We want a robotic lawn mower for people with big gardens, up to 3,000 m², who are tired of mowing but won't trust a machine that chews up shoes or hedgehogs. It works inside a boundary wire, goes home to charge, and mows about 12 hours a day, so every spot gets cut at least twice a week. Cut width 250 mm, cutting height 20 to 60 mm set without turning the machine over. It has to climb 25 degrees, do about 0.5 m/s and run 1.5 hours on a charge. It lives outside in sun and rain, and owners will hose it, so IP45.

The charging station is settled. Its two fingers meet upright contact strips 66 mm apart, between 66 and 89 mm above the ground, reached from the front, at up to 25.6 V and 3 A. Its roof allows 620 mm width, 800 mm length and 340 mm height. One person must be able to carry the mower, so 15.5 kg at most. For safety we go by IEC 60335-2-107: it notices a bump from any side and being lifted, anyone can stop it from above, the blades stand still within 2 seconds, and restarting takes a deliberate act. Keep the blades' path at least 120 mm inside the outer edge. It should also report its position if stolen.

We plan 10,000 a year at a factory cost below 480 euros, in our white, grey and blue. We assemble and test here and mould plastics ourselves. Around us we have the usual suppliers: toolmakers, pressings, die castings, sheet metal, tube, turned and ground parts, rubber, springs, extrusions, circuit boards, motors and batteries.

## Design

**What the slope, the kerb and the lawn ask**

I take 13.8 kg as the working mass. On 25 degrees of turf with a rolling resistance of 0.1, the mower needs 13.8 × 9.81 × (0.423 + 0.091) = 69.5 N of push. With 250 mm wheels that is 4.3 N m at each of two driven wheels. If the front carries a third of the weight and drops off a kerb onto one wheel at three times that load, this wheel takes 135 N. A bump at 0.55 m/s carries 2.1 J, so the outside must give before anything hard meets. A 250 mm cut at that speed covers about 500 m² an hour, which by area alone is enough for 3,000 m² twice a week even with long charging breaks.

**Two driven wheels and two casters**

Four driven wheels would grip better. Two more gearmotors add 2 × 0.85 kg, though, which takes the mower to the 15.5 kg limit before their shafts and carriers, and they cost money that the price doesn't have. So two 250 mm wheels drive at the rear and two 100 mm casters follow at the front. Wheels of 300 mm would ask 5.2 N m each, more than the chosen drive gives continuously.

The disc sits between them, 182 mm ahead of the axle. There its 270 mm shield clears a caster turned inward by about 11 mm, and the battery well behind it by about 6 mm. The battery lies low between the wheel motors, whose tails stand 102 mm apart. It keeps weight on the driven wheels.

**A dry frame under a loose shell**

A rigid housing with a bumper strip would feel only the front, and would need a separate lift sensor. I prefer a shell that covers everything, wheels included, and floats on four rubber posts. It can move 10 mm any way before a ring under the nose meets a rubber buffer on the frame. Three-axis magnetic sensors at front and rear read the movement.

Each post stands on a sprung plunger that rises 8 mm. Four springs at 13 N plus a shell of about 3 kg make some 80 N, well below the mower's 135 N. When it is lifted evenly, the plungers therefore reach their stops before the wheels leave the ground, and two sensors report it.

The shell need not be watertight, because the frame is meant to be: a PP-GF30 tub and an ASA lid, closed on a 4 mm sponge cord squeezed by 30 % under 14 screws outside the seal. A metal frame would screen the modem's aerials and the boundary-wire coils. The shell's switches need only one lead, through a sealed plug.

**Driving the wheels**

Each motor gives 0.077 N m; through 77:1 at 75 % that is 4.4 N m at the wheel, against 4.3 needed. The peak is 8. At 42 rpm the mower runs at 0.55 m/s.

The gear doesn't carry the wheel. A 12 mm stainless shaft runs in two 6001 bearings in a PA6-GF30 carrier behind a lip seal, and two flats take the torque from the gear's hollow output. The gear's pilot is bored with the bearing seats, so that the two shafts line up. A whole drive draws out sideways through a 58 mm bore in the tub.

**Cutting and its height**

A rigid bar blade would meet a stone with everything the rotor stores. Three small swinging blades fold back, and they are cheap to replace. They pivot at radius 99 mm and their corners sweep 250 mm. At 2,290 rpm each 2.6 g blade pulls about 16 N on its pivot. A 41 W motor gives 0.17 N m directly to the disc; a belt would add pulleys, bearings and another thing to keep dry.

The motor stands in a moulded cup that slides on two ground rods. An M8 screw raises it 20 mm and lowers it 20 mm from the middle. The gearmotor, through 20:40 teeth, moves it at 2 mm/s. At 20 % efficiency the screw holds its height without power, and could push 0.32 × 2π × 0.2 / 0.00125 = 320 N; the rating is 150 N for a unit that weighs under 20 N. The bushes are 30 mm long and the screw stands 10 mm from their line, so its push would jam them only at a friction of 30 / (2 × 10) = 1.5. The gearmotor hangs beside the screw, which keeps the lid low. A rubber boot closes the gap between cup and tub.

**Stopping, and starting again on purpose**

A red button, about 210 mm wide, sits on top at the tail. Pressed, it turns 8 degrees: its leg, 38 mm behind the pivot, drops about 5 mm, of which 1 mm is clearance, and the switch opens after 2 mm. The same movement takes the button's front wall back by 3 mm from two barbs that overlap it by 1.8 mm, and the hatch over the keys springs open. Switch and hatch sensor feed the relay coils directly, so nothing drives until someone shuts the hatch. A second relay's rest contacts short the blade motor through 0.68 ohms, with no supply needed.

**What each piece is made of, and how**

At 10,000 a year, moulds pay for themselves against thermoformed covers, which need trimming and have no bosses. The cost aim rules out paint: white, blue and grey are separate pieces moulded in colour. The large skirt, nose and bumper are PP, which is cheap and takes knocks; ASA goes to the coloured panels and the stop button, which must not fade, and to the lid. Panels, nose and bumper are screwed from below. Their edges need draft, and bosses stand in wells in the deck.

Bearing seats are moulded with stock and bored. Caster forks are stamped from 2.5 mm steel and zinc plated. Shafts are turned, spindles headed and rolled, rods ground. Flat gaskets are die-cut. Motors, bearings, seals, battery, display and modem are bought.

**Power and leads**

The pack is 22.2 V and 6.6 Ah, so 147 Wh, from cells of 2.2 Ah, three in parallel. Cells of 1.8 Ah would charge sooner, but they would run the mower for only 1.4 h at 85 W. The main board stands across the rear wall. Long leads run in slotted combs along the tub's sides, and the blade motor's lead has a loop for the lift. The charging leads enter through a gland in the front wall.

**Building and servicing it**

The tub takes the contacts, handle and guide rods first, then the cutting unit and lift tower from above and the boot from below. Battery, wheel drives, boards and casters follow. The lid is fitted out on the bench, plugged in and screwed down. Wheels, shield and disc come next, then the posts, and last the complete shell snaps on. For service it pulls off one corner at a time. Blades come off from below with a 3 mm key, and a caster with one clip.

**Check against the brief**

- Size: met. About 550 × 712 × 300 mm, or 570 × 732 × 308 mm over the shell's full play, against 620 × 800 × 340 mm.
- Mass: expected to be met; 13.8 kg is the working figure against 15.5, and the built mower is to be weighed.
- Speed: met, 0.55 m/s against 0.5.
- 25 degree slope: torque to be tested with the new tyres, as the sum leaves only about 2 % and rests on a guessed rolling resistance. Grip is missed: the rear wheels carry two thirds of the weight on the level, and with the centre of mass some 140 mm up, by my estimate, and a wheelbase of 326 mm, the slope shifts 0.47 × 140 / 326 = 0.2 of it. Turf must then give a friction of (0.47 + 0.1) / 0.87 = 0.66 on the way up and (0.47 − 0.1) / 0.47 = 0.79 on the way down. Turf seldom gives that, least of all when wet, so the rear tyres must get spikes or lugs deeper than 5 mm, which may mark the lawn. Which of them, and how deep, has to be worked out by trial on wet turf. The wheels must stay at 250 mm with them, or the torque falls short. Shorted windings brake but don't lock, so creeping when parked on a slope is also to be tested. If it creeps, both wheel motors need brakes that close without power, at extra cost, and flat enough for the 11 mm between each motor's tail and the battery strap.
- Cut: met, 250 mm wide and 20 to 60 mm high.
- Blade path inside the edge: met, 148 mm, and 138 mm with the shell pushed in, against 120.
- Blade stop in 2 s: not shown, to be tested. The brake takes the disc's 36 J under 0.1 J in an estimated 1.6 s, which still leaves √(0.1 / 36) × 2,290 = 120 rpm. If friction doesn't end that in time, the disc needs a stronger brake.
- Bump, stop and restart: provided for. Conformity with IEC 60335-2-107 is to be tested.
- Shoes and hedgehogs: open. Whether the shell, its rim 38 mm up, feels them before the blades do has to be tried with dummies.
- Lift: provided for at the shell, missed at the handle. The handle under the tail lifts the frame itself, so the plungers stay down and only the main board's tilt sensor can notice it. The handle must therefore open a switch in the stop loop as soon as it takes weight, and letting go mustn't restart the mower. Still to be worked out are a handle that gives under weight but not under a bump on the tail, a sealed switch with its lead into the tub, and a latch in the loop that holds until someone resets it on purpose.
- Run time: met by the sum at the specified 85 W, 22.2 × 3 × 2.2 / 85 = 1.7 h. With under 87 % of the pack's capacity left it is missed, so its maker must say how soon that comes.
- 3,000 m² twice a week: to be tested. The area is enough for more than five passes a week before turns and overlap, but not yet proof that every spot gets two. I count charging, at least 6.6 / 3 = 2.2 h per run, within the 12 hours a day; the buyer has yet to confirm that. Twelve hours of mowing alone would be missed: even running day and night gives only 24 × 1.7 / (1.7 + 2.2) = 10.5 h, and the mean draw would have to fall from 85 to 66 W.
- IP45: to be tested, above all at the boot and shaft seals.
- Sun: the PP of skirt, nose and bumper must be a UV-stabilised grade.
- Charging station: met, strips 66 mm apart and 66 to 89 mm high, wired for 25.6 V and 3 A.
- Position report: provided by the modem; reception under lid and shell is to be tested. The main switch silences it, so it needs a feed from ahead of that switch.
- Cost: not costed; it has to be, against 480 euros, before release. Unpainted mouldings, PP for the big covers, two drives instead of four and the direct-driven disc serve it. The gearbox with a hollow output is the bought part I'd watch.

The model that follows still has a handle without a switch, a modem fed through the main switch, the present tyres, and no wheel brakes. Please don't release it until it has been costed, the handle has its switch, the modem its feed and the tyres their spikes or deeper lugs, and the mower has stopped its disc in 2 s, climbed 25 degrees, stood still there and come down without sliding.

design.py (build123d, millimetres) builds the pieces and their assembly, and ends with product, the parts list, where each made piece names the folder of its shop programs. Its other words: bodies: what moves as one, the first standing still; joins: how the copies of a body hold; joints: a tree, each at 0 in the pose drawn; stops: copies that meet at the end of a range; couples: gears, screws, belts and cables; followers: pushed along until they touch; rolls: how it runs on the floor; springs: their two ends; cables: drawn only; order: each copy with the way it comes from, and how far; show: about six seconds of the product at work; along: threaded on before the wire is fixed; slings: cloth or cord fast to two bodies; limbs: a latch, tab or flap that bends as part of its piece; yearly: how many are made in a year; spec: the ratings, loads, sizes and flows of such a product; drives: what moves each axis; tools: tool points with their payload. Part 1 of 4:

FILE: design.py
"""Robotic lawn mower. Origin: on the ground under the middle of the rear axle; the nose points to -y."""

import math
from bisect import bisect
from functools import cache
from itertools import accumulate

from build123d import *


# ---------------------------------------------------------------- Skin
# Dome: y, height on the centre line, fall at the stripe's x, further fall of the flank at the flank's x
DOME = [(-560, 70, 14, 10), (-480, 147, 17, 18), (-400, 205, 13, 42), (-300, 253, 16, 50), (-200, 282, 13, 50),
        (-100, 296, 9, 45), (0, 299, 8, 32), (100, 277, 9, 28), (220, 196, 10, 26)]
STRIPE_X, FLANK_X = 140, 240
# Wheel hump: y, height at HUMP_X; it rises by HUMP_CAMBER toward the middle
HUMP = [(-230, 70), (-190, 132), (-150, 197), (-120, 233), (-85, 254), (-30, 266), (20, 266), (70, 251), (120, 214), (170, 150), (220, 70)]
HUMP_X, HUMP_CAMBER, VALLEY = 250, 30, 7
# Skirt, from the nose round to the tail: upper edge x, y; rim x, y; then inset from the rim and height of shoulder, waist and sill
SKIRT = [(0, -455, 0, -509, 2.6, 124, 1.2, 80, 0.7, 60),
         (58, -451, 70, -505, 2.6, 124, 1.2, 80, 0.7, 60),
         (112, -438, 134, -493, 3, 126, 1.4, 80, 0.7, 60),
         (158, -422, 194, -472, 5, 129, 2.2, 80, 1, 60),
         (186, -405, 236, -439, 10, 132, 4, 80, 1.4, 60),
         (202, -386, 254, -396, 14, 135, 5, 80, 1.6, 60),
         (215, -330, 264, -335, 20, 145, 7, 82, 1.6, 62),
         (226, -256, 270, -258, 22, 158, 11, 86, 1.6, 66),
         (233, -203, 273, -203, 23, 168, 14, 90, 1.6, 72),
         (242, -174, 274, -174, 21, 174, 13, 94, 1.6, 75),
         (256, -148, 275, -148, 10, 182, 5.5, 96, 1.4, 75),
         (255, -120, 275, -120, 7, 207, 2.6, 96, 1.4, 75),
         (250, -84, 275, -84, 7, 229, 2.4, 96, 1.4, 75),
         (248, -28, 275, -28, 8, 243, 2.4, 96, 1.4, 75),
         (248, 30, 275, 30, 8, 241, 2.4, 96, 1.4, 75),
         (248, 80, 274, 84, 7, 220, 2.4, 96, 1.4, 75),
         (240, 120, 266, 136, 6, 182, 2.4, 96, 1.4, 75),  # tail
         (212, 149, 234, 176, 5, 168, 2.4, 96, 1.4, 75),
         (160, 163, 168, 192, 5, 194, 2.4, 96, 1.4, 75),
         (80, 168, 83, 195, 5, 208, 2.4, 96, 1.4, 75),
         (0, 169, 0, 196, 5, 212, 2.4, 96, 1.4, 75)]
RIM_Z, SHOULDER_ROUND = 38, 12
# Centre field's edge, from the nose to the tail
CENTRE = [(0, -481), (35, -480), (64, -475), (85, -462), (99, -443), (115, -377), (129, -286), (139, -195), (144, -104), (146, 0), (145, 80), (140, 190)]
# Side field's edge: along the stripe from the tail, and round the tip to the skirt's upper edge
FIELD = [(152, 200), (156, 80), (157, 0), (155, -104), (151, -195), (144, -286), (134, -377), (125.5, -428), (124, -441), (126.5, -449),
         (135, -451), (148, -447), (165, -437), (188, -411)]
STRIPE_END = FIELD[8]
WALL, PANEL, SEAM = 3, 2.6, 0.6
SEAT = PANEL + 0.3  # depth of the deck that the panels lie over
DECK = SEAT + WALL
LEAN = 1.2  # draft of the panels' edges
SHUT_OFF = 3.5  # draft of the edges along which a mould's halves shut on each other
CORNER, ROOT = WALL / 2, WALL / 4  # inside radius between walls, and at the roots of ribs


def spline(table):
    """A natural cubic spline through rows (t, a, b, ...): gives [a, b, ...] at any t."""
    ts, n = [r[0] for r in table], len(table)
    h = [b - a for a, b in zip(ts, ts[1:])]
    columns = []
    for v in list(zip(*table))[1:]:
        c, d, m = [0] * n, [0] * n, [0] * n
        for i in range(1, n - 1):
            pivot = 2 * (h[i - 1] + h[i]) - h[i - 1] * c[i - 1]
            c[i] = h[i] / pivot
            d[i] = (6 * ((v[i + 1] - v[i]) / h[i] - (v[i] - v[i - 1]) / h[i - 1]) - h[i - 1] * d[i - 1]) / pivot
        for i in range(n - 2, 0, -1):
            m[i] = d[i] - c[i] * m[i + 1]
        columns.append((v, m))

    def at(t):
        i = min(max(bisect(ts, t) - 1, 0), n - 2)
        a, b = (ts[i + 1] - t) / h[i], (t - ts[i]) / h[i]
        return [a * v[i] + b * v[i + 1] + ((a**3 - a) * m[i] + (b**3 - b) * m[i + 1]) * h[i] ** 2 / 6 for v, m in columns]
    return at


def ramp(v, blend):
    """max(v, 0) with a rounded knee."""
    return v if v > 30 * blend else blend * math.log1p(math.exp(v / blend))


def steps(a, b, n):
    return [a + (b - a) * k / n for k in range(n + 1)]


dome_at, hump_at = spline(DOME), spline(HUMP)


def top(x, y):
    """Height of the upper skin."""
    x = abs(x)
    crown, fall, flank = dome_at(y)
    dome = crown - fall * (x / STRIPE_X) ** 2 - flank * (ramp(x - STRIPE_X, 8) / (FLANK_X - STRIPE_X)) ** 1.7
    hump = hump_at(y)[0] + HUMP_CAMBER * (1 - (x / HUMP_X) ** 2)
    t = min(max((x - STRIPE_X) / 80, 0), 1)
    return dome + t**3 * (10 - 15 * t + 6 * t * t) * ramp(hump - dome, VALLEY)


def top_normal(x, y):
    return Vector(top(x - 0.5, y) - top(x + 0.5, y), top(x, y - 0.5) - top(x, y + 0.5), 1).normalized()


def under(x, y, depth):
    """Height of the face that lies depth under the upper skin."""
    u, v = x, y
    for _ in range(5):
        n = top_normal(u, v)
        u, v = x + depth * n.X, y + depth * n.Y
    return top(u, v) - depth * n.Z


def station_rows():
    """SKIRT all round, against the distance along it from the nose."""
    run = [0]
    for a, b in zip(SKIRT, SKIRT[1:]):
        run.append(run[-1] + (math.dist(a[:2], b[:2]) + math.dist(a[2:4], b[2:4])) / 2)
    other = lambda r: (-r[0], r[1], -r[2], *r[3:])
    rows = [(s, *r) for s, r in zip(run, SKIRT)]
    return run, [(-s, *other(r)) for s, *r in rows[:0:-1]] + rows + [(2 * run[-1] - s, *other(r)) for s, *r in rows[-2::-1]]


STATIONS, skirt_rows = station_rows()
skirt_at = spline(skirt_rows)


def rib(s):
    """The skirt's section at station s, from just inside its upper edge to below the rim."""
    tx, ty, rx, ry, shoulder_in, shoulder_z, waist_in, waist_z, sill_in, sill_z = skirt_at(s)
    span = math.dist((tx, ty), (rx, ry))
    spot = lambda inset, z: Vector(rx + (tx - rx) * inset / span, ry + (ty - ry) * inset / span, z)
    droop = shoulder_z - top(*tuple(spot(shoulder_in, 0))[:2])

    def band(inset):
        p = spot(inset, 0)
        return spot(inset, top(p.X, p.Y) + droop * (span - inset) / (span - shoulder_in))
    shoulder, waist, sill, foot = band(shoulder_in), spot(waist_in, waist_z), spot(sill_in, sill_z), spot(-0.3, RIM_Z - 10)
    knee = shoulder_in + min(SHOULDER_ROUND, 0.55 * (span - shoulder_in))
    below = shoulder + (waist - shoulder).normalized() * SHOULDER_ROUND
    arc = lambda a, b, c, ts: [a * (1 - t) ** 2 + b * (2 * t * (1 - t)) + c * t * t for t in ts]
    line = lambda a, b, ts: [a + (b - a) * t for t in ts]
    a, b, c = waist + (below - waist) * 0.4, (waist + sill) / 2, sill + (foot - sill) * 0.3
    return ([band(i) for i in (span + 9, span + 4.5, *steps(span, knee, 4))] + arc(band(knee), shoulder, below, steps(0.2, 1, 4))
            + line(below, a, (0.15, 0.4, 0.7, 1)) + arc(a, waist, b, (0.3, 0.65, 1)) + arc(b, sill, c, (0.33, 0.67, 1)) + line(c, foot, (0.4, 1)))


# ---------------------------------------------------------------- Sketches and features that many pieces share
def cut(*solids):
    add(list(solids), mode=Mode.SUBTRACT)


def slope(degrees):
    return math.tan(math.radians(degrees))


def polar(radius, count, start=0):
    return [(radius * math.cos(a), radius * math.sin(a)) for a in (math.radians(start + 360 * k / count) for k in range(count))]


def both(points):
    """The points, and their mirror images on the other side."""
    return [(side * p[0], *p[1:]) for p in points for side in (1, -1)]


def section(*points):
    """A sketch of (radius, z) to revolve about Z."""
    return Face(Wire.make_polygon([(r, 0, z) for r, z in points]))


def turned(*points):
    return Solid.revolve(section(*points), 360, Axis.Z)


def peg(d, z0, z1, draft=0.6, at=(0, 0)):
    """A boss or core pin: diameter d at z0, narrowing toward z1 by the draft (widening, if that is negative)."""
    return Pos(*at[:2]) * turned((0, z0), (d / 2, z0), (d / 2 - abs(z1 - z0) * slope(draft), z1), (0, z1))


def rod(d, z0, z1, at=(0, 0)):
    return peg(d, z0, z1, 0, at)


def outline(corners, radius=0, grow=0, z=0):
    """A sketch: the polygon (anticlockwise) with rounded corners, grown outward."""
    runs = []
    for a, b, c in zip([corners[-1], *corners], corners, [*corners[1:], corners[0]]):
        a, b, c = (Vector(*p, z) for p in (a, b, c))
        u, v = (b - a).normalized(), (c - b).normalized()
        turn = math.atan2(u.cross(v).Z, u.dot(v))
        m, n = Vector(u.Y, -u.X), Vector(v.Y, -v.X)
        tip = b + (m + n) * (grow / (1 + m.dot(n)))
        r = max(radius + math.copysign(1, turn) * grow, 0.3) if radius else 0
        reach = r * abs(math.tan(turn / 2))
        runs.append((tip - u * reach, tip + (v - u).normalized() * (r / math.cos(turn / 2) - r), tip + v * reach))
    edges = []
    for run, following in zip(runs, [*runs[1:], runs[0]]):
        edges += ([Edge.make_three_point_arc(*run)] if radius else []) + [Edge.make_line(run[2], following[0])]
    return Face(Wire(edges))


def slab(corners, z0, z1, draft=1, radius=0, grow=0):
    """The outline at z0, extruded to z1 and narrowing by the draft."""
    return Solid.make_loft([outline(corners, radius, g, z).outer_wire() for g, z in ((grow, z0), (grow - abs(z1 - z0) * slope(draft), z1))], ruled=True)


def rect(x0, x1, y0, y1):
    (x0, x1), (y0, y1) = sorted((x0, x1)), sorted((y0, y1))
    return [(x0, y0), (x1, y0), (x1, y1), (x0, y1)]


def brick(x0, x1, y0, y1, z0, z1, draft=0, radius=0):
    return slab(rect(x0, x1, y0, y1), z0, z1, draft, radius)


def web(a, b, thickness, z0, z1, draft=0.6):
    """A rib from a to b, of that thickness at z0."""
    place = Pos(*a) * Rot(0, 0, math.degrees(math.atan2(b[1] - a[1], b[0] - a[0])))
    return place * brick(0, math.dist(a, b), -thickness / 2, thickness / 2, z0, z1, draft)


def across(points, x0=-400, x1=400):
    """A side view of (y, z), extruded along X."""
    return Solid.extrude(Face(Wire.make_polygon([(x0, y, z) for y, z in points])), (x1 - x0, 0, 0))


def along_x(y, z):
    """A place whose Z runs along X."""
    return Pos(0, y, z) * Rot(0, 90, 0)


def mirrored(solid):
    return solid.mirror(Plane.YZ)


def whole(half):
    """A symmetric piece from its right half."""
    return half.fuse(mirrored(half), glue=True)


def creases(shape, inside=True):
    """The edges at which two faces meet in a sharp inside (or outside) corner."""
    sides = {}
    for face in shape.faces():
        for edge in face.edges():
            sides.setdefault(edge, []).append(face)
    turn = lambda edge, a, b: a.normal_at(edge @ 0.5).cross(b.normal_at(edge @ 0.5)).dot(edge % 0.5)
    return ShapeList(edge for edge, faces in sides.items() if len(faces) == 2 and turn(edge, *faces) * (-1 if inside else 1) > 0.3)


def level(edges, *heights):
    """Those of the edges that lie at one of these heights."""
    return ShapeList(e for e in edges if any(all(abs((e @ t).Z - z) < 0.01 for t in (0, 0.5, 1)) for z in heights))


def bent(body, inset, rim):
    """The body with its corners rounded, all but those at the height of its rim, so that the wall between two insets stays even."""
    body = body.fillet(CORNER + inset, creases(body))
    return body.fillet(CORNER + WALL - inset, [e for e in creases(body, False) if not level([e], rim)])


# ---------------------------------------------------------------- Bodies that the covers are cut from
@cache
def dome(depth, x0=-170, x1=170, y0=-500, y1=200, step=20):
    """All that lies more than depth under the upper skin."""
    xs, ys = steps(x0, x1, round((x1 - x0) / step)), steps(y0, y1, round((y1 - y0) / step))
    rows = []
    for y in ys:
        points = [Vector(x, y, under(x, y, depth)) for x in xs]
        corners = [points[-1], Vector(x1, y, 0), Vector(x0, y, 0), points[0]]
        rows.append(Wire([Edge.make_spline(points, parameters=xs), *(Edge.make_line(a, b) for a, b in zip(corners, corners[1:]))]))
    return Solid.make_loft(rows)


@cache
def flank(depth):
    """All that lies more than depth inside the skirt's right half."""
    past = 25
    marks = [-past, *STATIONS, STATIONS[-1] + past]
    grid = []
    for s in [s for a, b in zip(marks, marks[1:]) for s in steps(a, b, 4 if b - a > past + 1 else 2)[:-1]] + marks[-1:]:
        here, before, after = rib(s), rib(s - 1), rib(s + 1)
        downs = [here[min(k + 1, len(here) - 1)] - here[max(k - 1, 0)] for k in range(len(here))]
        points = [p - down.cross(b - a).normalized() * depth for p, down, a, b in zip(here, downs, before, after)]
        grid.append([Vector(-past, p.Y, p.Z) for p in points] if s in (marks[0], marks[-1]) else points)
    spacing = [0, *accumulate(sum((row[k + 1] - row[k]).length for row in grid) / len(grid) for k in range(len(grid[0]) - 1))]
    wires = []
    for k, row in enumerate(grid):
        inner, foot, y = row[0], row[-1], -300 + 400 * k / len(grid)
        corners = [foot, Vector(-past, y, 10), Vector(-past, y, 330), Vector(inner.X, inner.Y, 330), inner]
        wires.append(Wire([Edge.make_spline(row, parameters=spacing), *(Edge.make_line(a, b) for a, b in zip(corners, corners[1:]))]))
    return Solid.make_loft(wires)


def smooth(points, parts=3):
    """More points on the spline through these."""
    run = [0]
    for a, b in zip(points, points[1:]):
        run.append(run[-1] + math.dist(a, b) ** 0.6)
    at = spline([(t, *p) for t, p in zip(run, points)])
    return [tuple(at(t)) for a, b in zip(run, run[1:]) for t in steps(a, b, parts)[:-1]] + [points[-1]]


def fence(line, grow, lean, close=()):
    """What a line in plan encloses on its left, grown where it meets the skin; its wall leans inward by lean as it rises."""
    run = [0, *accumulate(math.dist(a, b) for a, b in zip(line, line[1:]))]
    way = lambda at, t: (Vector(*at(t + 0.01)) - Vector(*at(t - 0.01))) / 0.02
    plan = spline([(t, *p) for t, p in zip(run, line)])
    breaks = [round(k) for k in steps(0, len(line) - 1, len(line) // 10)]
    wires = []
    for z in (90, 320):
        points = [Vector(*p, z) + way(plan, t).normalized().cross(Vector(0, 0, 1)) * (grow - (z - top(*p)) * slope(lean)) for t, p in zip(run, line)]
        curve = spline([(t, *p) for t, p in zip(run, points)])
        edges = [Edge.make_spline(points[a:b + 1], [way(curve, run[a]), way(curve, run[b])], parameters=run[a:b + 1], scale=False) for a, b in zip(breaks, breaks[1:])]
        corners = [points[-1], *(Vector(*p, z) for p in close), points[0]]
        wires.append(Wire([*edges, *(Edge.make_line(a, b) for a, b in zip(corners, corners[1:]))]))
    return Solid.make_loft(wires, ruled=True)


def behind(y, lean=0, z=0):
    """All behind the cross seam at y and height z, which leans forward by lean as it rises."""
    return across([(y + z * slope(lean), 0), (400, 0), (400, 400), (y - (400 - z) * slope(lean), 400)])


def upper_edge(first, last):
    marks = STATIONS[first:last + 1]
    return [tuple(skirt_at(s)[:2]) for a, b in zip(marks, marks[1:]) for s in steps(a, b, 4)[:-1]] + [SKIRT[last][:2]]


CENTRE_EDGE = smooth([(-x, y) for x, y in CENTRE[:0:-1]] + CENTRE)
FIELD_LINE = smooth(FIELD + upper_edge(5, 6)[:2])[:-6]
STRIPE_EDGE = FIELD_LINE[:3 * FIELD.index(STRIPE_END) + 2]
FIELD_EDGE = FIELD_LINE[1:] + upper_edge(5, 18)
DECK_EDGE = FIELD_LINE[-5:] + upper_edge(5, 20) + [(-20, SKIRT[-1][1])]


# ---------------------------------------------------------------- Shell
CORNER_SEAM, SEAM_FOOT, NOSE_FOOT = -388, 127, 100  # the nose ends here; the seam runs down into the bumper's end
BUMPER_END = -302  # at the rim
BONNET_SEAM, HATCH_SEAM, TAIL_SEAM = -299, (-104, 287), 78  # on the centre line
BONNET_BOW = 650  # the radius to which the bonnet's seam bows forward
HATCH_SLANT, HATCH_OPEN = 28, 66  # the seam's face follows the hatch's swing
HINGE, HINGE_X, TRUNNION, TRUNNION_REACH = (-139, 278), 93, 6, 11
ARM_R, ARM_WIDTH, ARM_THICK, ARM_SPOKE = 36.5, 10.5, 4.4, -52  # the hatch's arms take 8 N m at 50 MPa
ARM_FOOT, ARM_TOP, ARM_EAR, ARM_SCREWS = 276, 288, 3, [(HINGE_X - 9, -82), (HINGE_X - 9, -8)]
STOP_R, STOP_RIB_Z = 34, 276  # a pin on each arm meets a rib under the deck
REED_AT, REED_Z, REED_MAGNET_Z, REED, REED_GRIP = (128, 64), 267, 271, (6, 20), 3  # the shut hatch's two magnets close two reed sensors
HOOK_X, HOOK_Z, HOOK_TIP, HOOK_FOOT = 6, 277, 82.3, 267  # two barbs at the hatch's rear edge catch 1.8 under the stop button's front wall
SPRING_PEG, SPRING_PEG_D, SPRING_PEG_X, SPRING_EYE = (36.5, -121), 5, 103, 1.5  # on each arm: radius and angle
ANCHOR, ANCHOR_Z = (SPRING_PEG_X, -33), 241.5  # the hatch springs' rear loops go round these bosses
LIGHT_Y, LIGHT_LENGTH, LIGHT_WIDTH = -379, 33, 4
# Screws that hold the covers from below, right side
BONNET_SCREWS = [(55, -456), (108, -306)]
CROWN_SCREWS = [(112, -266), (129, -165)]
TAIL_SCREWS = [(127, 113), (123, 150)]
STRIPE_SCREWS = [(116, -420), (145, -195), (151.5, 10), (148.5, 132)]
FIELD_SCREWS = [(152, -424), (175, -290), (196, -195), (180, -40), (180, 108)]
COVER_SCREWS = BONNET_SCREWS + CROWN_SCREWS + TAIL_SCREWS + STRIPE_SCREWS + FIELD_SCREWS
BUMPER_SCREWS, SHELF_Z, SHELF_T, SHELF_Y = [(163, -469), (219, -425), (234, -378)], 98.4, 2.2, -368  # the shelf's top and thickness at its rear end
BUMPER_PILOTS = dict(zip(BUMPER_SCREWS, (132.5, 136.5, 139)))  # their bosses are cored up to these heights
BOSS_DROP, CUP_D, CUP_WALL = 14, 10.5, 2.5
BOSS = {2.9: (6.2, 2.3, 3.2), 3.5: (7.4, 2.8, 3.9), 4.2: (9, 3.4, 4.6)}  # screw: its boss, pilot hole and clearance hole
LAP_SCREWS, LAP_DROP = [(101, -378), (186, -378)], 14  # lugs of the nose reach under the skirt and take its bosses
MOUNTS, MOUNT_Z, MOUNT_NECK = [(122, -225), (122, 26)], 250, 18
# The float ends where a ring under the nose meets a rubber buffer on the frame, and sleeves meet the rear posts' feet
SHELL_FLOAT, BUFFER_AT, BUFFER, BUFFER_Z = 10, (0, -447), (10, 24, 16), 105
RING_FOOT = BUFFER_Z + 2  # the ring's edge passes over the buffer's pedestal, also when a bump dips the nose
SKID_Z, SLEEVE_D, SLEEVE_Z = 126.5, 42, 207  # the ring's roof stands 1 over the buffer's screw and rests on it when a bump dips the nose
WINDOWS, CONSOLE_WINDOW = [(88, -420, -308), (90, -272, -178)], (97, -101, 63)  # in the deck: half width, from, to
GATE_FLAT, HATCH_GATE = 292.4, (146.2, 14)  # where the moulds of skirt and hatch are fed
FRONT_BUMP, REAR_BUMP, COLLISION_MAGNET, REAR_MAGNET = (-50, -235, 236), (0, 104, 199), (12, 6), (4, 15, 6)  # each magnet gives 8 to 10 mT at its three-axis sensor
MAGNET_D, MAGNET_H = 8, 3
# Stop button
BUTTON_PLAN = [(-106, 80), (106, 80), (90, 152), (-90, 152)]
BUTTON_TOP, BUTTON_CROWN, BUTTON_CORNER = 284.5, 800, (66, 143)
BUTTON_PIVOT, BUTTON_RAKE, BUTTON_WALL, BUTTON_TRAVEL = (90, 255), 0.33, 2.5, 8
BUTTON_TAB, BUTTON_LEG_Y, BUTTON_LEG_Z = (101, 138), 128, 238
BUTTON_SPRINGS, BUTTON_SPRING_D, BUTTON_SPRING_TOP = both([(42, 120)]), 8, 280
TRAY_Z, TRAY_X, TRAY_Y, BUTTON_AXLE_X, TRAY_DRAIN = 224, 109, (76, 156), 113, (75, 140)
# Bumper: distance along the chin line, x, y
CHIN = [(0, 0, -516), (89, 89, -507.5), (135, 134, -500), (200, 196, -479), (257, 240, -443), (308, 259, -396), (370, 267, -335), (420, 269, -285)]
CHIN_Z, LIP_IN = 50, 8
# Its ledge, round the charging slot and on to the end: distance along, inset and height of the crease; the same of the inner edge
LEDGE = [(-20, 0.3, 54.5, -20, 9, 58), (89, 0.3, 54.5, 77, 9, 58), (135, 2, 105, 129, 9.5, 112.5), (200, 4, 113, 200, 12, 120.5),
         (257, 7, 117.5, 257, 15, 125), (308, 10, 119, 308, 18, 126.5), (370, 13, 120, 370, 21, 127.5), (420, 14, 121, 420, 22, 128.5)]
SLOT_DEPTH, SLOT_BLEND = 17, 7  # the slot's corners are rounded from this far along the chin on either side
SLOT_TOP_Y = -496  # here the slot's side meets the nose's foot; behind it, it falls away

chin_at = spline([(-t, -x, y) for t, x, y in CHIN[:0:-1]] + CHIN)
FINE = dict(x0=-30, x1=280, y0=-500, y1=190, step=9)


def seat_z(x, y):
    """Where a cover's boss stands in its cup."""
    return round(under(x, y, PANEL) - BOSS_DROP)


def boss(at, screw, root, tip):
    """A screw boss, without its hole."""
    return peg(BOSS[screw][0], tip, root, -0.6, at)


def pilot(at, screw, mouth, floor):
    """Its hole, with a lead-in."""
    r, way = BOSS[screw][1] / 2, math.copysign(1, floor - mouth)
    return Pos(*at[:2]) * turned((0, mouth - way), (r + 0.4, mouth - way), (r + 0.4, mouth), (r + 0.04, mouth + 0.5 * way), (r + 0.04 - abs(floor - mouth) * slope(0.55), floor), (0, floor))


def lap_z(x, y):
    """Where the skirt's boss stands in the nose's lug."""
    return round(under(x, y, DECK) - LAP_DROP)


def core_under(screws, ribs=(), **patch):
    """The room under a cover: all below its inner face, less its bosses and ribs."""
    bosses = [boss(p, 3.5, seat_z(*p) + 24, seat_z(*p)).cut(pilot(p, 3.5, seat_z(*p), seat_z(*p) + BOSS_DROP - 1.5)) for p in screws]
    return dome(PANEL, **patch).cut(*bosses, *ribs)


def cups(screws):
    """The wells in the deck that the covers' bosses stand in: hollows, and their walls."""
    hollows = [s for p in screws for s in [peg(CUP_D, seat_z(*p), seat_z(*p) + 35, -1, p).fuse(rod(BOSS[3.5][2], seat_z(*p) - CUP_WALL - 1, seat_z(*p) + 1, p))]]
    return hollows, [peg(CUP_D + 2 * CUP_WALL, seat_z(*p) - CUP_WALL, seat_z(*p) + 35, -1, p) for p in screws]


def shelf_faces(y):
    """Heights of the underside and the top of the bumper's shelf, which tapers to the rear."""
    draft = (SHELF_Y - y) * slope(0.52)
    return SHELF_Z - SHELF_T - draft, SHELF_Z + draft


def bumper_bosses(screws):
    return [peg(BOSS[4.2][0] - 0.6, z, 165, -0.55, p).cut(pilot(p, 4.2, z, BUMPER_PILOTS[p])) for p in screws for z in shelf_faces(p[1])[1:]]


def cradle(y, z, x0, x1):
    """A trough in the deck for a trunnion along X: its hollow and its wall."""
    def trough(r, more):
        wide = r + 30 * slope(1.5)
        edges = [Edge.make_three_point_arc((0, y - r, z), (0, y, z - r), (0, y + r, z)), *Wire.make_polygon([(0, y + r, z), (0, y + wide, z + 30), (0, y - wide, z + 30), (0, y - r, z)], close=False).edges()]
        return Solid.extrude(Face(Wire(edges)), (400, 0, 0)) & brick(x0 - more, x1 + more, y - 20, y + 20, z - 10, z + 30, -1)
    return trough(TRUNNION / 2 + 0.2, 0), trough(TRUNNION / 2 + 0.2 + CUP_WALL, CUP_WALL)


def cap_rib(x, y, z):
    """A rib under a cover that keeps a trunnion in its trough."""
    return brick(x - 0.9, x + 0.9, y - 1.9, y + 1.9, z + TRUNNION / 2 + 0.25, z + 25, -0.6)


def below_rim():
    """What lies under the skirt's rim, and under its slanted front end."""
    return across([(-600, 0), (400, 0), (400, RIM_Z), (BUMPER_END, RIM_Z), (CORNER_SEAM, SEAM_FOOT), (-600, SEAM_FOOT)])


RIGHT = brick(0, 400, -700, 400, -50, 450)


def deck_openings():
    """The window for the console, the slot for the right hatch arm and the notch for the barbs. They cut through ribs and walls, so their edges lean."""
    leaning = lambda x0, x1, y0, y1, z, foot, radius=0: slab(rect(x0, x1, y0, y1), foot, 320, -SHUT_OFF, radius, (foot - z) * slope(SHUT_OFF))
    (x, y0, y1), (y, z) = CONSOLE_WINDOW, HINGE
    return [leaning(-50, x, y0, y1, 288, ANCHOR_Z + 9, 11), leaning(HINGE_X - 3, HINGE_X + 3, y - 8, y + ARM_R + ARM_WIDTH + 4, z - 4, z - 7),
            leaning(-50, HOOK_X + 6, TRAY_Y[0] - 5, TRAY_Y[0] + 5, HOOK_FOOT - 3, HOOK_FOOT - 3)]


@cache
def skirt_forms():
    """The skirt's right half: its outer body, and the room inside."""
    edge = lambda grow, lean: fence(DECK_EDGE, grow, lean, [(-20, -440)])
    hollows, walls = cups([p for p in COVER_SCREWS if p[1] > CORNER_SEAM])
    for p in MOUNTS:
        r, seat = MOUNT_NECK / 2, MOUNT_Z + CUP_WALL
        hollows.append(Pos(*p) * turned((0, MOUNT_Z - 1), (r, MOUNT_Z - 1), (r, seat), (r + 3, seat), (r + 4, 310), (0, 310)))
        walls.append(peg(MOUNT_NECK + 6 + 2 * CUP_WALL, MOUNT_Z, 310, -1, p).cut(peg(MOUNT_NECK + 3.2, MOUNT_Z - 1, MOUNT_Z + 1, 45, p)))
    walls.append(peg(SLEEVE_D + 4, SLEEVE_Z, 310, -0.52, MOUNTS[1]).cut(peg(SLEEVE_D, SLEEVE_Z - 1, 311, 0.52, MOUNTS[1])))
    hollows.append(peg(14, REED_Z, 310, -1, REED_AT).fuse(socket_hole(REED_AT, REED[0] - 0.08, REED_Z, REED_Z - REED_GRIP - 1)))
    walls.append(peg(14 + 2 * CUP_WALL, REED_Z - CUP_WALL, 310, -1, REED_AT).fuse(peg(REED[0] + 5, REED_Z - 10, REED_Z - 1, -0.6, REED_AT))
                 .cut(peg(REED[0] + 0.1, REED_Z - REED_GRIP, REED_Z - 11, -0.6, REED_AT)))
    hollows.append(peg(CUP_D, ANCHOR_Z + 15, 310, -1, ANCHOR))
    walls.append(peg(CUP_D + 2 * CUP_WALL, ANCHOR_Z + 15 - CUP_WALL, 310, -1, ANCHOR).fuse(boss(ANCHOR, 3.5, ANCHOR_Z + 14, ANCHOR_Z)).cut(pilot(ANCHOR, 3.5, ANCHOR_Z, ANCHOR_Z + 13)))
    walls += [boss(p, 3.5, lap_z(*p) + 30, lap_z(*p)).cut(pilot(p, 3.5, lap_z(*p), lap_z(*p) + LAP_DROP - 1)) for p in LAP_SCREWS]
    foot = REAR_BUMP[2] + REAR_MAGNET[2]
    walls.append(boss(REAR_BUMP, 3.5, TRAY_Z - 1, foot).cut(pilot(REAR_BUMP, 3.5, foot, TRAY_Z - CUP_WALL - 0.3)))
    # Ribs on both sides of the arm's slot; the outer one runs on along the window
    ribs = brick(HINGE_X - 6, HINGE_X + 6.2, HINGE[0] - 33, HINGE[0] + 45, STOP_RIB_Z, 315, -0.6).cut(brick(HINGE_X - 3.4, HINGE_X + 3.4, HINGE[0] - 40, HINGE[0] - 10.5, 270, 320, 0.6))
    walls.append(ribs.fuse(brick(HINGE_X + 1, HINGE_X + 7, HINGE[0] + 42, 10, STOP_RIB_Z + 0.5, 314, -0.6)))
    hinge = cradle(*HINGE, HINGE_X - TRUNNION_REACH - 0.2, HINGE_X + TRUNNION_REACH + 0.2)
    axle = cradle(*BUTTON_PIVOT, TRAY_X - 6, BUTTON_AXLE_X + 6.2)
    tray = brick(-40, TRAY_X, *TRAY_Y, TRAY_Z, 310, -1, 6).cut(*(peg(BUTTON_SPRING_D - 2, TRAY_Z - 1, TRAY_Z + 5, 3, p) for p in BUTTON_SPRINGS[:1]))
    hollows += [hinge[0], axle[0], tray]
    walls += [hinge[1], axle[1], brick(-43, TRAY_X + CUP_WALL, TRAY_Y[0] - CUP_WALL, TRAY_Y[1] + CUP_WALL, TRAY_Z - CUP_WALL, 310, -1, 8.5)]
    openings = [brick(-50, x, y0, y1, 170, 320, -0.6, 10) for x, y0, y1 in WINDOWS] + deck_openings()
    openings += [rod(16.2, TRAY_Z - 10, TRAY_Z + 5, (0, BUTTON_LEG_Y)), rod(8, TRAY_Z - 10, TRAY_Z + 5, TRAY_DRAIN)]  # the stop switch is M16
    outer = flank(0) & behind(CORNER_SEAM, -1, SEAM_FOOT) & brick(0, 400, -700, 400, 20, GATE_FLAT)
    outer = outer.cut(edge(SEAM, -LEAN).cut(dome(SEAT, **FINE))).cut(*hollows, *openings)
    room = (flank(WALL) & RIGHT).cut(edge(SEAM + WALL + 0.2, -SHUT_OFF).cut(dome(DECK, **FINE))).cut(*walls, *bumper_bosses(BUMPER_SCREWS[2:]))
    return outer, room.fuse(below_rim().cut(*(rod(12, SHELF_Z - 1, 128, p) for p in BUMPER_SCREWS[2:])) & RIGHT)


def half_cover(forms):
    """A symmetric cover from the right half of its outer body and of the room under it."""
    return whole(forms[0].cut(forms[1]))


def make_skirt():
    with BuildPart() as skirt:
        add(half_cover(skirt_forms()))
    return skirt.part


def nose_openings():
    """The reliefs over the right lugs and the notch for the light guide, with leaning edges."""
    reliefs = [brick(x - 9, x + 9, CORNER_SEAM - 1.5, y + 25, lap_z(x, y) + 5.5, 270, -SHUT_OFF) for x, y in LAP_SCREWS]
    return [*reliefs, brick(-20, 12, LIGHT_Y - LIGHT_LENGTH / 2 - 8, -350, 190, 320, -SHUT_OFF, 4)]


@cache
def nose_forms():
    """The nose's right half: its outer body, and the room inside."""
    def recess(grow):
        centre = fence([p for p in CENTRE_EDGE if p[0] > -25 and p[1] < -300], grow, -LEAN, [(-22, -310)])
        field = fence([p for p in FIELD_EDGE if p[1] < -300], grow, -LEAN)
        return centre.fuse(field, brick(90, 135, STRIPE_END[1] - grow, -340, 95, 315))
    patch = dict(x0=-30, x1=240, y0=-500, y1=-290, step=10)
    hollows, walls = cups([p for p in COVER_SCREWS if p[1] < CORNER_SEAM])
    for x, y in LAP_SCREWS:
        z, d = lap_z(x, y), BOSS[3.5][0] + 0.4
        hollows.append(peg(d, z, z + 9, -1.5, (x, y)).fuse(rod(BOSS[3.5][2], z - CUP_WALL - 1, z + 1, (x, y))))
        walls.append(peg(d + 2 * CUP_WALL, z - CUP_WALL, 250, -0.6, (x, y)).fuse(*(web((x + s, y - 28), (x + s, y), 1.8, z - CUP_WALL, 250, -0.6) for s in (4.6, -4.6))))
    # The buffer's ring, with a drained roof and ribs to the front wall
    bore = BUFFER[1] + 2 * SHELL_FLOAT
    hollows.append(peg(bore, SKID_Z + WALL, 230, -0.6, BUFFER_AT).fuse(rod(4, SKID_Z - 1, SKID_Z + WALL + 1, (0, BUFFER_AT[1] - 17))))
    ribs = [web(BUFFER_AT, end, 1.6, RING_FOOT + 3, 200, -0.52) for end in ((22, -515), (72, -510))]
    walls.append(peg(bore + 2 * CUP_WALL, RING_FOOT, 230, -0.6, BUFFER_AT).fuse(*ribs).cut(peg(bore + 0.22, RING_FOOT - 1, SKID_Z, 0.52, BUFFER_AT)))
    back = behind(CORNER_SEAM - SEAM, -1, SEAM_FOOT)
    outer = (flank(0) & brick(0, 400, -600, -365, 80, 260)).cut(recess(SEAM).cut(dome(SEAT, **patch)))
    outer = outer.cut(*hollows, *nose_openings())
    room = (flank(WALL) & brick(0, 400, -600, -360, 70, 270)).cut(recess(SEAM + WALL).cut(dome(DECK, **patch)))
    room = room.fuse(back & RIGHT, brick(0, 400, -600, -300, 0, NOSE_FOOT)).cut(*walls, *bumper_bosses(BUMPER_SCREWS[:2]))
    return outer, room


def make_nose():
    with BuildPart() as nose:
        add(half_cover(nose_forms()))
    return nose.part


def bumper_body(rings):
    """A body through rings round the bumper's right half; each gives (distance along, inset, z) for every row of LEDGE."""
    def spot(t, inset, z):
        way = (Vector(*chin_at(t + 1)) - Vector(*chin_at(t - 1))).normalized()
        return Vector(*chin_at(t), z) + Vector(-way.Y, way.X) * inset
    wires = []
    for ring in rings:
        rows = [ring(*row) for row in LEDGE]
        edges = []
        for run, parts, lead, trail in ((rows[:2], 5, 0, SLOT_BLEND), (rows[1:3], 3, SLOT_BLEND, SLOT_BLEND), (rows[2:], 14, SLOT_BLEND, 0)):
            at, ts = spline(run), steps(run[0][0] + lead, run[-1][0] - trail, parts)
            edge = Edge.make_spline([spot(t, *at(t)) for t in ts], parameters=steps(0, 1, parts))
            if edges:
                edges.append(Edge.make_spline([edges[-1] @ 1, edge @ 0], [edges[-1] % 1, edge % 0]))
            edges.append(edge)
        start, end = edges[0] @ 0, edges[-1] @ 1
        corner = Vector(start.X, end.Y, start.Z)
        wires.append(Wire([*edges, Edge.make_line(end, corner), Edge.make_line(corner, start)]))
    return Solid.make_loft(wires, ruled=True)


@cache
def bumper_forms():
    """The bumper's right half: its outer body, and the room behind it."""
    lip = lambda t: LIP_IN - 4 * min(max((t - 257) / 113, 0), 1)
    outer = bumper_body([lambda t, *_: (t, lip(t), RIM_Z), lambda t, *_: (t, 0, CHIN_Z), lambda *r: r[:3], lambda *r: r[3:],
                         lambda *r: (r[3], r[4] + SLOT_DEPTH + 4, r[5] + 1.5), lambda *r: (r[3], r[4] + SLOT_DEPTH + 5, 140)])
    inner = lambda t: lip(t) + 3.9 - 1.6 * max((t - 370) / 50, 0)  # the lip thins toward its end, so that its edge keeps leaning from the pull
    room = bumper_body([lambda t, *_: (t, inner(t), 20), lambda t, *_: (t, inner(t), RIM_Z - 0.3), lambda t, *_: (t, WALL, CHIN_Z + 0.8),
                        lambda t, inset, z, *_: (t + 0.7, inset + WALL, z - 1.8), lambda *r: (r[3] + 1.3, r[4] + 1.2, r[5] - 3.2),
                        lambda *r: (r[3] + 1.3, r[4] + SLOT_DEPTH, r[5] - 1.8), lambda *r: (r[3] + 1.3, r[4] + SLOT_DEPTH, 150)])
    end = across([(BUMPER_END + 20 - SEAM, RIM_Z - 20.7), (-200, RIM_Z - 20.7), (-200, 150), (CORNER_SEAM - SEAM, 150), (CORNER_SEAM - SEAM, SEAM_FOOT - 0.4)])
    shelf = across([(y, z) for y, way in ((-520, -1), (SHELF_Y, 1)) for z in shelf_faces(y)[::way]])
    shelf &= slab([(146, -520), (280, -520), (280, -392), (248, -386), (242, -370), (226, -370), (210, -418), (154, -460)], 80, 120, 0)
    foot = lambda y: (y, NOSE_FOOT - 0.5 - (y - SLOT_TOP_Y) * slope(SHUT_OFF))
    nose = flank(-SEAM) & across([foot(-600), foot(-470), (-370, foot(-470)[1]), (-370, 150), (-600, 150)], -10)
    rim = across([(-600, 0), (BUMPER_END + 40, 0), (BUMPER_END + 40, RIM_Z + 0.05), (-600, RIM_Z + (BUMPER_END + 640) * slope(0.65))])  # draft
    return outer.cut(rim) & RIGHT, (room.fuse(end, nose) & RIGHT).cut(shelf)


def make_bumper():
    with BuildPart() as bumper:
        add(half_cover(bumper_forms()))
        cut(*(rod(BOSS[4.2][2], SHELF_Z - 5, SHELF_Z + 2, p) for p in both(BUMPER_SCREWS)))
    return bumper.part


def centre_field(grow=0, lean=LEAN):
    return fence(CENTRE_EDGE, grow, lean)


def light_slot(grow, draft=0):
    return brick(-LIGHT_WIDTH / 2 - grow, LIGHT_WIDTH / 2 + grow, LIGHT_Y - LIGHT_LENGTH / 2 - grow, LIGHT_Y + LIGHT_LENGTH / 2 + grow, 180, 250, draft, 1.5 + grow)


def bonnet_seam(gap):
    """All behind the bonnet's seam."""
    return rod(2 * (BONNET_BOW - gap), 0, 400, (0, BONNET_SEAM + BONNET_BOW))


def hatch_seam(gap):
    return behind(HATCH_SEAM[0] + gap, HATCH_SLANT, HATCH_SEAM[1])


@cache
def bonnet_forms():
    return (dome(0) & centre_field()).cut(bonnet_seam(-SEAM / 2), light_slot(0)), core_under(both(BONNET_SCREWS))


def magnet_seat(at, z, d, high, roof):
    """A bore up to the roof, with a seat at its foot for a magnet that is glued in."""
    seat = d / 2 + 0.05
    mouth = [(seat + high * slope(0.6), height) for height in (z - 1, z)]
    return Pos(*at) * turned((0, z - 1), *mouth, (seat, z + high), (seat - 0.6, z + high), (seat - 0.6 - (roof - z - high) * slope(0.6), roof), (0, roof))


def magnet_tube(at, z, d, high):
    """A tube that hangs under a cover, with such a bore."""
    return peg(d + 2.6, z, 295, -0.5, at).cut(magnet_seat(at, z, d, high, under(*at, PANEL) - 1.2))


@cache
def crown_forms():
    ribs = [cap_rib(side * (HINGE_X + way * (TRUNNION_REACH - 4)), *HINGE) for side in (1, -1) for way in (1, -1)]
    tube = magnet_tube(FRONT_BUMP[:2], FRONT_BUMP[2], *COLLISION_MAGNET)
    return (dome(0) & centre_field() & bonnet_seam(SEAM / 2)).cut(hatch_seam(-0.45)), core_under(both(CROWN_SCREWS), [*ribs, tube])


def button_rim(y):
    return BUTTON_PIVOT[1] - BUTTON_RAKE * (y - BUTTON_PIVOT[0])


@cache
def tail_forms():
    ribs = [cap_rib(side * (BUTTON_AXLE_X + 2), *BUTTON_PIVOT) for side in (1, -1)]
    for x, y in both([BUTTON_TAB]):
        ribs.append(brick(x - 1, x + 1, y - 4, y + 4, 230, 290, -0.6) & across([(100, button_rim(100) + 2.8), (170, button_rim(170) + 2.8), (170, 300), (100, 300)]))
    (x0, y0), (x1, y1) = BUTTON_PLAN[1:3]
    opening = slab([(-x0 - 5, y0 - 20), (x0 + 5, y0 - 20), (x1, y1), (-x1, y1)], 230, 300, -0.6, 8, 1)
    edge = fence([p for p in DECK_EDGE[:-1] if p[1] > 140] + [(-x, y) for x, y in DECK_EDGE[-3::-1] if y > 140], 0, LEAN, [(-230, 60), (230, 60)])
    return (dome(0) & centre_field() & edge & behind(TAIL_SEAM + SEAM)).cut(opening), core_under(both(TAIL_SCREWS), ribs)


SIDE, STRIP = dict(x0=90, x1=290, y0=-490, y1=195, step=9), dict(x0=60, x1=200, step=10)


@cache
def field_forms():
    return dome(0, **SIDE) & fence(FIELD_EDGE, 0, LEAN), core_under(FIELD_SCREWS, **SIDE)


@cache
def stripe_forms():
    band = fence(DECK_EDGE, 0, LEAN, [(-20, -470), (170, -470)]) & brick(60, 200, -470, 190, 100, 310) & behind(STRIPE_END[1], -SHUT_OFF, top(*STRIPE_END))
    band = band.cut(centre_field(SEAM, -LEAN), fence(STRIPE_EDGE, SEAM, -LEAN, [(250, -460), (250, 200)]))
    return dome(0, **STRIP) & band, core_under(STRIPE_SCREWS, **STRIP)


@cache
def light_guide_forms():
    return (dome(0.1) & light_slot(0.2, 0.7)).fuse(dome(PANEL + 0.1) & light_slot(3.4, 0.6)), dome(PANEL + 2.1)


def cover(forms, side=1):
    with BuildPart() as panel:
        add(forms[0])
        add(forms[1], mode=Mode.SUBTRACT)
        if side < 0:
            mirror(about=Plane.YZ, mode=Mode.REPLACE)
    return panel.part


def make_bonnet():
    return cover(bonnet_forms())


def make_crown_panel():
    return cover(crown_forms())


def make_tail_panel():
    return cover(tail_forms())


def make_right_field():
    return cover(field_forms())


def make_left_field():
    return cover(field_forms(), -1)


def make_right_stripe():
    return cover(stripe_forms())


def make_left_stripe():
    return cover(stripe_forms(), -1)


def make_light_guide():
    return cover(light_guide_forms())


@cache
def hatch_forms():
    """The hatch's outline as a tall body, and the room under it."""
    land, seat = brick(HATCH_GATE[0] - 3, HATCH_GATE[0], HATCH_GATE[1] - 3, HATCH_GATE[1] + 3, 270, 310), ARM_FOOT + ARM_EAR
    bosses = [boss(p, 3.5, 305, seat).cut(pilot(p, 3.5, seat, under(*p, PANEL) - 1)) for p in both(ARM_SCREWS)]
    tubes = [magnet_tube(p, REED_MAGNET_Z, MAGNET_D, MAGNET_H) for p in both([REED_AT])]
    tongue = brick(-HOOK_X - 3, HOOK_X + 3, TAIL_SEAM - 2.3, TAIL_SEAM - 0.3, HOOK_FOOT, 286, -0.55)
    return (centre_field(0, -LEAN) & hatch_seam(0.45)).fuse(land).cut(behind(TAIL_SEAM)), dome(PANEL).cut(*bosses, *tubes, tongue)


def barb_blades(*side):
    """A side view of (y, z), as thick as the two barbs, whose sides lean."""
    return [across(side) & brick(x - 0.8, x + 0.8, TAIL_SEAM - 5, HOOK_TIP + 5, HOOK_FOOT - 1, 320, -SHUT_OFF) for x in (HOOK_X, -HOOK_X)]


BARB_BACK = [(HOOK_TIP, HOOK_Z), (TAIL_SEAM + 0.1, HOOK_Z), (TAIL_SEAM, HOOK_Z + 6.5)]


def barbs():
    """The latch's barbs."""
    return barb_blades((TAIL_SEAM - 1, HOOK_Z + 6.5), (TAIL_SEAM - 1, HOOK_FOOT), (TAIL_SEAM, HOOK_FOOT), (HOOK_TIP, HOOK_Z - 1), *BARB_BACK)


def make_hatch():
    with BuildPart() as hatch:
        add(dome(0) & hatch_forms()[0])
        cut(hatch_forms()[1])
        add(barbs())
    return hatch.part


def from_hinge(radius, degrees):
    return HINGE[0] + radius * math.cos(math.radians(degrees)), HINGE[1] + radius * math.sin(math.radians(degrees))


def hatch_arm(side, drilled=True):
    """A swan neck that reaches round the crown panel's edge, with its trunnion, stop pin, spring peg and two ears."""
    (_, front), (_, rear) = ARM_SCREWS
    outer, root = ARM_R + ARM_WIDTH, TRUNNION / 2 - 0.3
    at, (peg_r, peg_angle) = from_hinge, SPRING_PEG
    angle = lambda r, z: math.degrees(math.asin((z - HINGE[1]) / r))
    crest, stop = at(ARM_R, angle(ARM_R, ARM_TOP)), at(STOP_R, angle(STOP_R, STOP_RIB_Z - TRUNNION / 2) - HATCH_OPEN)
    with BuildPart() as arm:
        with BuildSketch(Plane.YZ.offset(HINGE_X)):
            with BuildLine():
                ThreePointArc(at(ARM_R, ARM_SPOKE), at(ARM_R, -20), crest)
                Polyline(crest, (front + 10, ARM_TOP), (rear + 7, ARM_FOOT + 6), (rear + 7, ARM_FOOT - 0.5), (front - 4, ARM_FOOT - 0.5), at(outer, -14))
                ThreePointArc(at(outer, -14), at(outer, -35), at(outer, -58))
                Line(at(outer, -58), at(peg_r + 4.5, -84))
                ThreePointArc(at(peg_r + 4.5, -84), at(peg_r + 4.5, -105), at(peg_r + 4.5, peg_angle - 6))
                Line(at(peg_r + 4.5, peg_angle - 6), at(peg_r - 4.5, peg_angle - 6))
                ThreePointArc(at(peg_r - 4.5, peg_angle - 6), at(peg_r - 4.5, -105), at(peg_r - 4.5, -88))
                Polyline(at(peg_r - 4.5, -88), at(root, 190), at(root, ARM_SPOKE + 90), at(ARM_R, ARM_SPOKE))
            make_face()
        extrude(amount=ARM_THICK / 2, both=True)
        add([along_x(*p) * peg(TRUNNION, HINGE_X, HINGE_X + way * reach) for p, reach, way in ((HINGE, TRUNNION_REACH, 1), (HINGE, TRUNNION_REACH, -1), (stop, 7, -1))])
        add([along_x(y, ARM_FOOT + ARM_EAR / 2) * brick(-ARM_EAR / 2 - 0.07, ARM_EAR / 2 + 0.07, -6, 6, HINGE_X, x - 5, 0.6) for x, y in ARM_SCREWS])
        y, z = at(*SPRING_PEG)
        add(along_x(y, z) * peg(SPRING_PEG_D, HINGE_X, SPRING_PEG_X + 3.5))
        if drilled:
            cut(*(rod(BOSS[3.5][2], ARM_FOOT - 1, ARM_FOOT + 5, p) for p in ARM_SCREWS), rod(SPRING_EYE, z - 4, z + 4, (SPRING_PEG_X, y)))
        if side < 0:
            mirror(about=Plane.YZ, mode=Mode.REPLACE)
    return arm.part


def make_right_hatch_arm():
    return hatch_arm(1)


def make_left_hatch_arm():
    return hatch_arm(-1)


def latch_notch():
    """In the stop button's front wall."""
    return brick(-HOOK_X - 4.5, HOOK_X + 4.5, TAIL_SEAM - 0.5, TAIL_SEAM + 7.5, HOOK_Z, 250, -SHUT_OFF)


def button_body(inset):
    """The stop button's wedge: a crowned top, two side facets and a raked back."""
    (x0, y0), (x1, y1) = BUTTON_PLAN[1:3]
    corner = Vector(*BUTTON_CORNER, BUTTON_TOP - BUTTON_CORNER[0] ** 2 / (2 * BUTTON_CROWN))
    body = slab(BUTTON_PLAN, 220, 300, 1, 7, 0.6 - inset)
    body &= Pos(0, 0, BUTTON_TOP - BUTTON_CROWN) * Rot(-90, 0, 0) * Rot(0, 0, -90) * rod(2 * (BUTTON_CROWN - inset), 0, 200)
    facet = (Vector(x1, y1, top(x1, y1) + 4) - corner).cross(Vector(x0, y0 + 16, top(x0, y0 + 16) + 3) - corner).normalized() * -1
    back = Vector(0, corner.Z - top(0, y1) - 3, y1 - corner.Y).normalized()
    for p, n in ((corner, facet), (Vector(-corner.X, corner.Y, corner.Z), Vector(-facet.X, facet.Y, facet.Z)), (corner, back)):
        body = body.cut(Plane(p - n * inset, z_dir=n) * brick(-300, 300, -300, 300, 0, 100))
    return body


def under_button(rise=0):
    return across([(40, button_rim(40) + rise), (40, 150), (200, 150), (200, button_rim(200) + rise)])

def make_stop_button():
    with BuildPart() as button:
        add(button_body(0))
        fillet([e for e in button.edges() if min(v.Z for v in e.vertices()) > 262 and e.length > 30], 2)
        for x, y in both([BUTTON_TAB]):  # tabs that stop it under the tail panel
            add(brick(0, x + math.copysign(4, x), y - 6, y + 6, 220, 260, 1) & under_button(2.8))
        cut(under_button(), latch_notch())
        add(along_x(*BUTTON_PIVOT) * rod(TRUNNION, -BUTTON_AXLE_X - 6, BUTTON_AXLE_X + 6))
        hollow, roof = button_body(BUTTON_WALL), button_body(BUTTON_WALL / 2)
        cut(hollow.fillet(BUTTON_WALL / 2, [e for e in creases(hollow, False) if e.center().Z > 230]))
        add([peg(11, BUTTON_LEG_Z, 290, -0.5, (0, BUTTON_LEG_Y)) & roof, *(peg(12.4, 252, 290, -0.5, p) & roof for p in BUTTON_SPRINGS)])
        fillet([e for e in creases(button.part) if e.center().Z > BUTTON_SPRING_TOP], ROOT)
        cut(peg(8.4, BUTTON_LEG_Z - 1, 281, 0.5, (0, BUTTON_LEG_Y)), *(peg(BUTTON_SPRING_D + 1.2, 251, BUTTON_SPRING_TOP, 0.8, p) for p in BUTTON_SPRINGS))
    return button.part


# ---------------------------------------------------------------- Frame
AXLE_Z, WHEEL_R, WHEEL_WIDTH, TRACK = 125, 125, 36, 440
WHEELBASE, TRAIL, CASTER_X, CASTER_R = 326, 30, 145, 50
SWIVEL_Y = -WHEELBASE - TRAIL
CUTTER_Y, CUT_HEIGHT, LIFT = -182, 40, 20  # drawn at a cut of 40; the lift goes 20 up and down
TUB_X, TUB_TAIL, TUB_NOSE, TUB_RADIUS, TUB_DRAFT = 160, 150, -395, 22, 1.5
TUB_PLAN = [(78, TUB_NOSE), (78, -305), (TUB_X, -255), (TUB_X, TUB_TAIL), (-TUB_X, TUB_TAIL), (-TUB_X, -255), (-78, -305), (-78, TUB_NOSE)]
JOINT_Z, FLOOR_Z, WELL_Z, STEP_Y, FLANGE = 170, 96, 70, -42, 8
CORD, CORD_LINE, GROOVE = 4, 2.4, (5.4, 2.8)  # seal: cord, its place outside the wall, groove's width and depth
# Ears for the lid's screws: place on the wall, and the way that they point. The cord pushes 0.4 N a mm, 50 N on each ear: 2 MPa in its gussets
LID_EARS = [(TUB_X, 54, 0), (TUB_X, -75, 0), (TUB_X, -195, 0), (120, TUB_TAIL, 90), (42, TUB_TAIL, 90), (40, TUB_NOSE, -90), (111.5, -284.6, -58.6)]
EAR_PLACES = [Pos(side * x, y) * Rot(0, 0, 90 + side * (way - 90)) for x, y, way in LID_EARS for side in (1, -1)]
EAR_REACH, EAR_GUSSET, EAR_T = 11, 7.6, 3.5
EAR = [(3, -15), (EAR_REACH + 6, -10), (EAR_REACH + 6, 10), (3, 15)]
FLANGE_T, FLANGE_ROOT, FLANGE_ROUND, GROOVE_ROUND, OUTRIGGER_ROOT = 5.2, 2, 2.5, 0.5, 1.25
LID_SCREWS = [tuple((place * Pos(EAR_REACH, 0)).position)[:2] for place in EAR_PLACES]
GRIP_X, GRIP_Y, HANDLE_SCREWS = 58, 121, both([(72, 92), (72, 132)])  # room for the fingers ahead of the handle
ROOF_Z, RECESS_R, OPENING_R, RING_SCREW_R = 118, 71, 44, 63  # the recess that the boot hangs in
RING_SCREWS = polar(RING_SCREW_R, 6)
RODS, ROD_D, SEAT_TOP = both([(46, CUTTER_Y + 46)]), 7.85, 131.5
SCREW_AT = (0, CUTTER_Y + 56)
TOWER_SCREWS, TOWER_FOOT = both([(87, -190), (87, -100)]), 113
BATTERY_SIZE, BATTERY_Y = (72, 116, 60), 22
STRAP_SCREWS, FEET_Z = both([(47, -20), (47, 62)]), 87
HOLDER_SCREWS = both([(108, 100)])
SENSOR_HOLES, SENSOR_Z = both([(26, 0)]), 109
SENSORS = [Pos(36, -318, SENSOR_Z) * Rot(0, 0, 180), Pos(-36, -318, SENSOR_Z), Pos(0, 132.5, SENSOR_Z)]  # right and left in the nose, their coils 104 apart, and one in the tail
CONTACT_SCREWS, GLAND_AT, GLAND_HOLE = both([(44, -376), (44, -346)]), (-45, 124), 12.2  # M12
ON_GLAND = Pos(GLAND_AT[0], TUB_NOSE + (JOINT_Z - GLAND_AT[1]) * slope(TUB_DRAFT), GLAND_AT[1]) * Rot(90 + TUB_DRAFT, 0, 0)  # in the front wall
PAD_X, PAD_BORE, PAD_SCREWS = 174, 58, polar(37, 4, 45)
SOCKET_Z, SOCKET_LIP = 113, 108.8  # the lower bearing, and the lip that keeps dirt from it
OUTRIGGER, STAY_Z = [(60, -381), (169, -378), (169, -350), (151, -240), (60, -290)], SOCKET_Z + 5
CASTER_BEARING, WHEEL_BEARING = (8, 22, 7), (12, 28, 8)  # 608 and 6001
LID_Z, LID_NOSE_Z, LID_NOSE_Y = 192, 181, -325
DOME_Z, DOME_X, DOME_Y, CONSOLE_Z, CONSOLE_X, CONSOLE_Y = 232, 87, (-264, 62), 264, 78, (-92, 53)
PLUNGER_Z, PISTON_D, SHELL_LIFT, CAP_SCREW, DRAIN = 174, 18, 8, 19, 6  # each plunger's well drains through the lid's side
HALL_HOLES = both([(17, 0)])
LIFT_SENSORS = [(*MOUNTS[0], 45), (-MOUNTS[1][0], MOUNTS[1][1], -45)]  # under two diagonal plungers: place and turn
LIFT_BOARDS = [Pos(x, y, PLUNGER_Z - 3.5) * Rot(0, 0, turn) * Rot(0, 180, 0) for x, y, turn in LIFT_SENSORS]
COLLISION_BOARD = Pos(*FRONT_BUMP[:2], 219) * Rot(0, 0, -90) * Rot(0, 180, 0)
HOME_AT, HOME_Z = (0, CUTTER_Y - 62), 133  # a magnet on the motor cup comes down over this sensor, from which the cutting height is counted
HOME_BOARD = Pos(*HOME_AT, HOME_Z) * Rot(0, 0, 180)
PANEL_AT, PANEL_HOLES = (0, -28, 252), both([(58, -42), (56, 24), (24, 45)]) + [(0, 12)]  # five screws stand round the keypad and keep its rim squeezed
DISPLAY_Y, DISPLAY_WINDOW, KEYS, KEY_D = -48, (58, 32), [(x, 2) for x in range(-40, 41, 20)], 11
MAIN_SWITCH_Y, VENT_AT, MODEM_AT, MODEM_HOLES = 38, (-122, -120), (0, -290, 179), both([(42, 0)])
SHELL_SOCKET = (-70, 131)  # takes the plug of the stop switch and the hatch sensors
BOARD, LID_GATE = 1.6, (179, -12)
BOOT_GAP, COLLAR_D, BEAD = 1.6, 6.2, (1.8, 0.6)  # collars set the gap for the boot's flanges; only a bead on each is squeezed, with 1.5 N a mm
COMB_Y, COMB_Z = -110, 116  # a comb on each side holds the long leads: x and width of each slot
LANES = {"blade motor": (126, 5), "right field": (134, 4), "charge": (-124, 5.8), "left field": (-132, 4)}
LID_COMB_Y, LID_COMB_Z = -170, 223  # and one under the lid holds the lid's own
LID_LANES = {"lamp": (33, 2.5), "modem": (40, 4), "right lift": (62, 4), "collision": (-66, 4)}


def moved(points, to):
    return [(x + to[0], y + to[1]) for x, y in points]


def holes_of(board, holes):
    return [tuple((board * Pos(*p)).position)[:2] for p in holes]


def gussets(root, tip):
    """Triangular ribs from an ear, at height root, into the wall at height tip."""
    way = math.copysign(1, tip - root)
    side = Solid.extrude(Face(Wire.make_polygon([(x, -20, z) for x, z in ((-3, root - way), (EAR_REACH + 4.5, root - way), (-3, tip))])), (0, 40, 0))
    return [side & web((-4, y), (EAR_REACH + 6, y), 2.2, root - way, tip + way) for y in (EAR_GUSSET, -EAR_GUSSET)]


@cache
def tub_body(inset):
    """The tub's outside, or with an inset the room in it."""
    body = slab(TUB_PLAN, JOINT_Z + inset, WELL_Z + inset, TUB_DRAFT, TUB_RADIUS, inset * (slope(TUB_DRAFT) - 1))
    step = across([(-500, 0), (STEP_Y + inset + 3, 0), (STEP_Y + inset - 1, FLOOR_Z + inset), (-500, FLOOR_Z + inset)])
    fingers = brick(-GRIP_X - inset, GRIP_X + inset, GRIP_Y - inset, 200, WELL_Z - 1, FLOOR_Z + inset, 1.5, 8 + inset)
    return bent(body.cut(step, fingers, peg(2 * (RECESS_R + inset) + 1, FLOOR_Z - 5, ROOF_Z + inset, 1.5, (0, CUTTER_Y))), inset, JOINT_Z + inset)


def seal_groove():
    width, depth = GROOVE
    ring = slab(TUB_PLAN, JOINT_Z - depth, JOINT_Z + 1, -1, TUB_RADIUS, CORD_LINE + width / 2).cut(slab(TUB_PLAN, JOINT_Z - depth, JOINT_Z + 1, 1, TUB_RADIUS, CORD_LINE - width / 2))
    return ring.fillet(GROOVE_ROUND, level(ring.edges(), JOINT_Z - depth))


GRIP, LEAD_IN = 0.04, 0.5  # a bearing's seat is bored so much tighter, a side
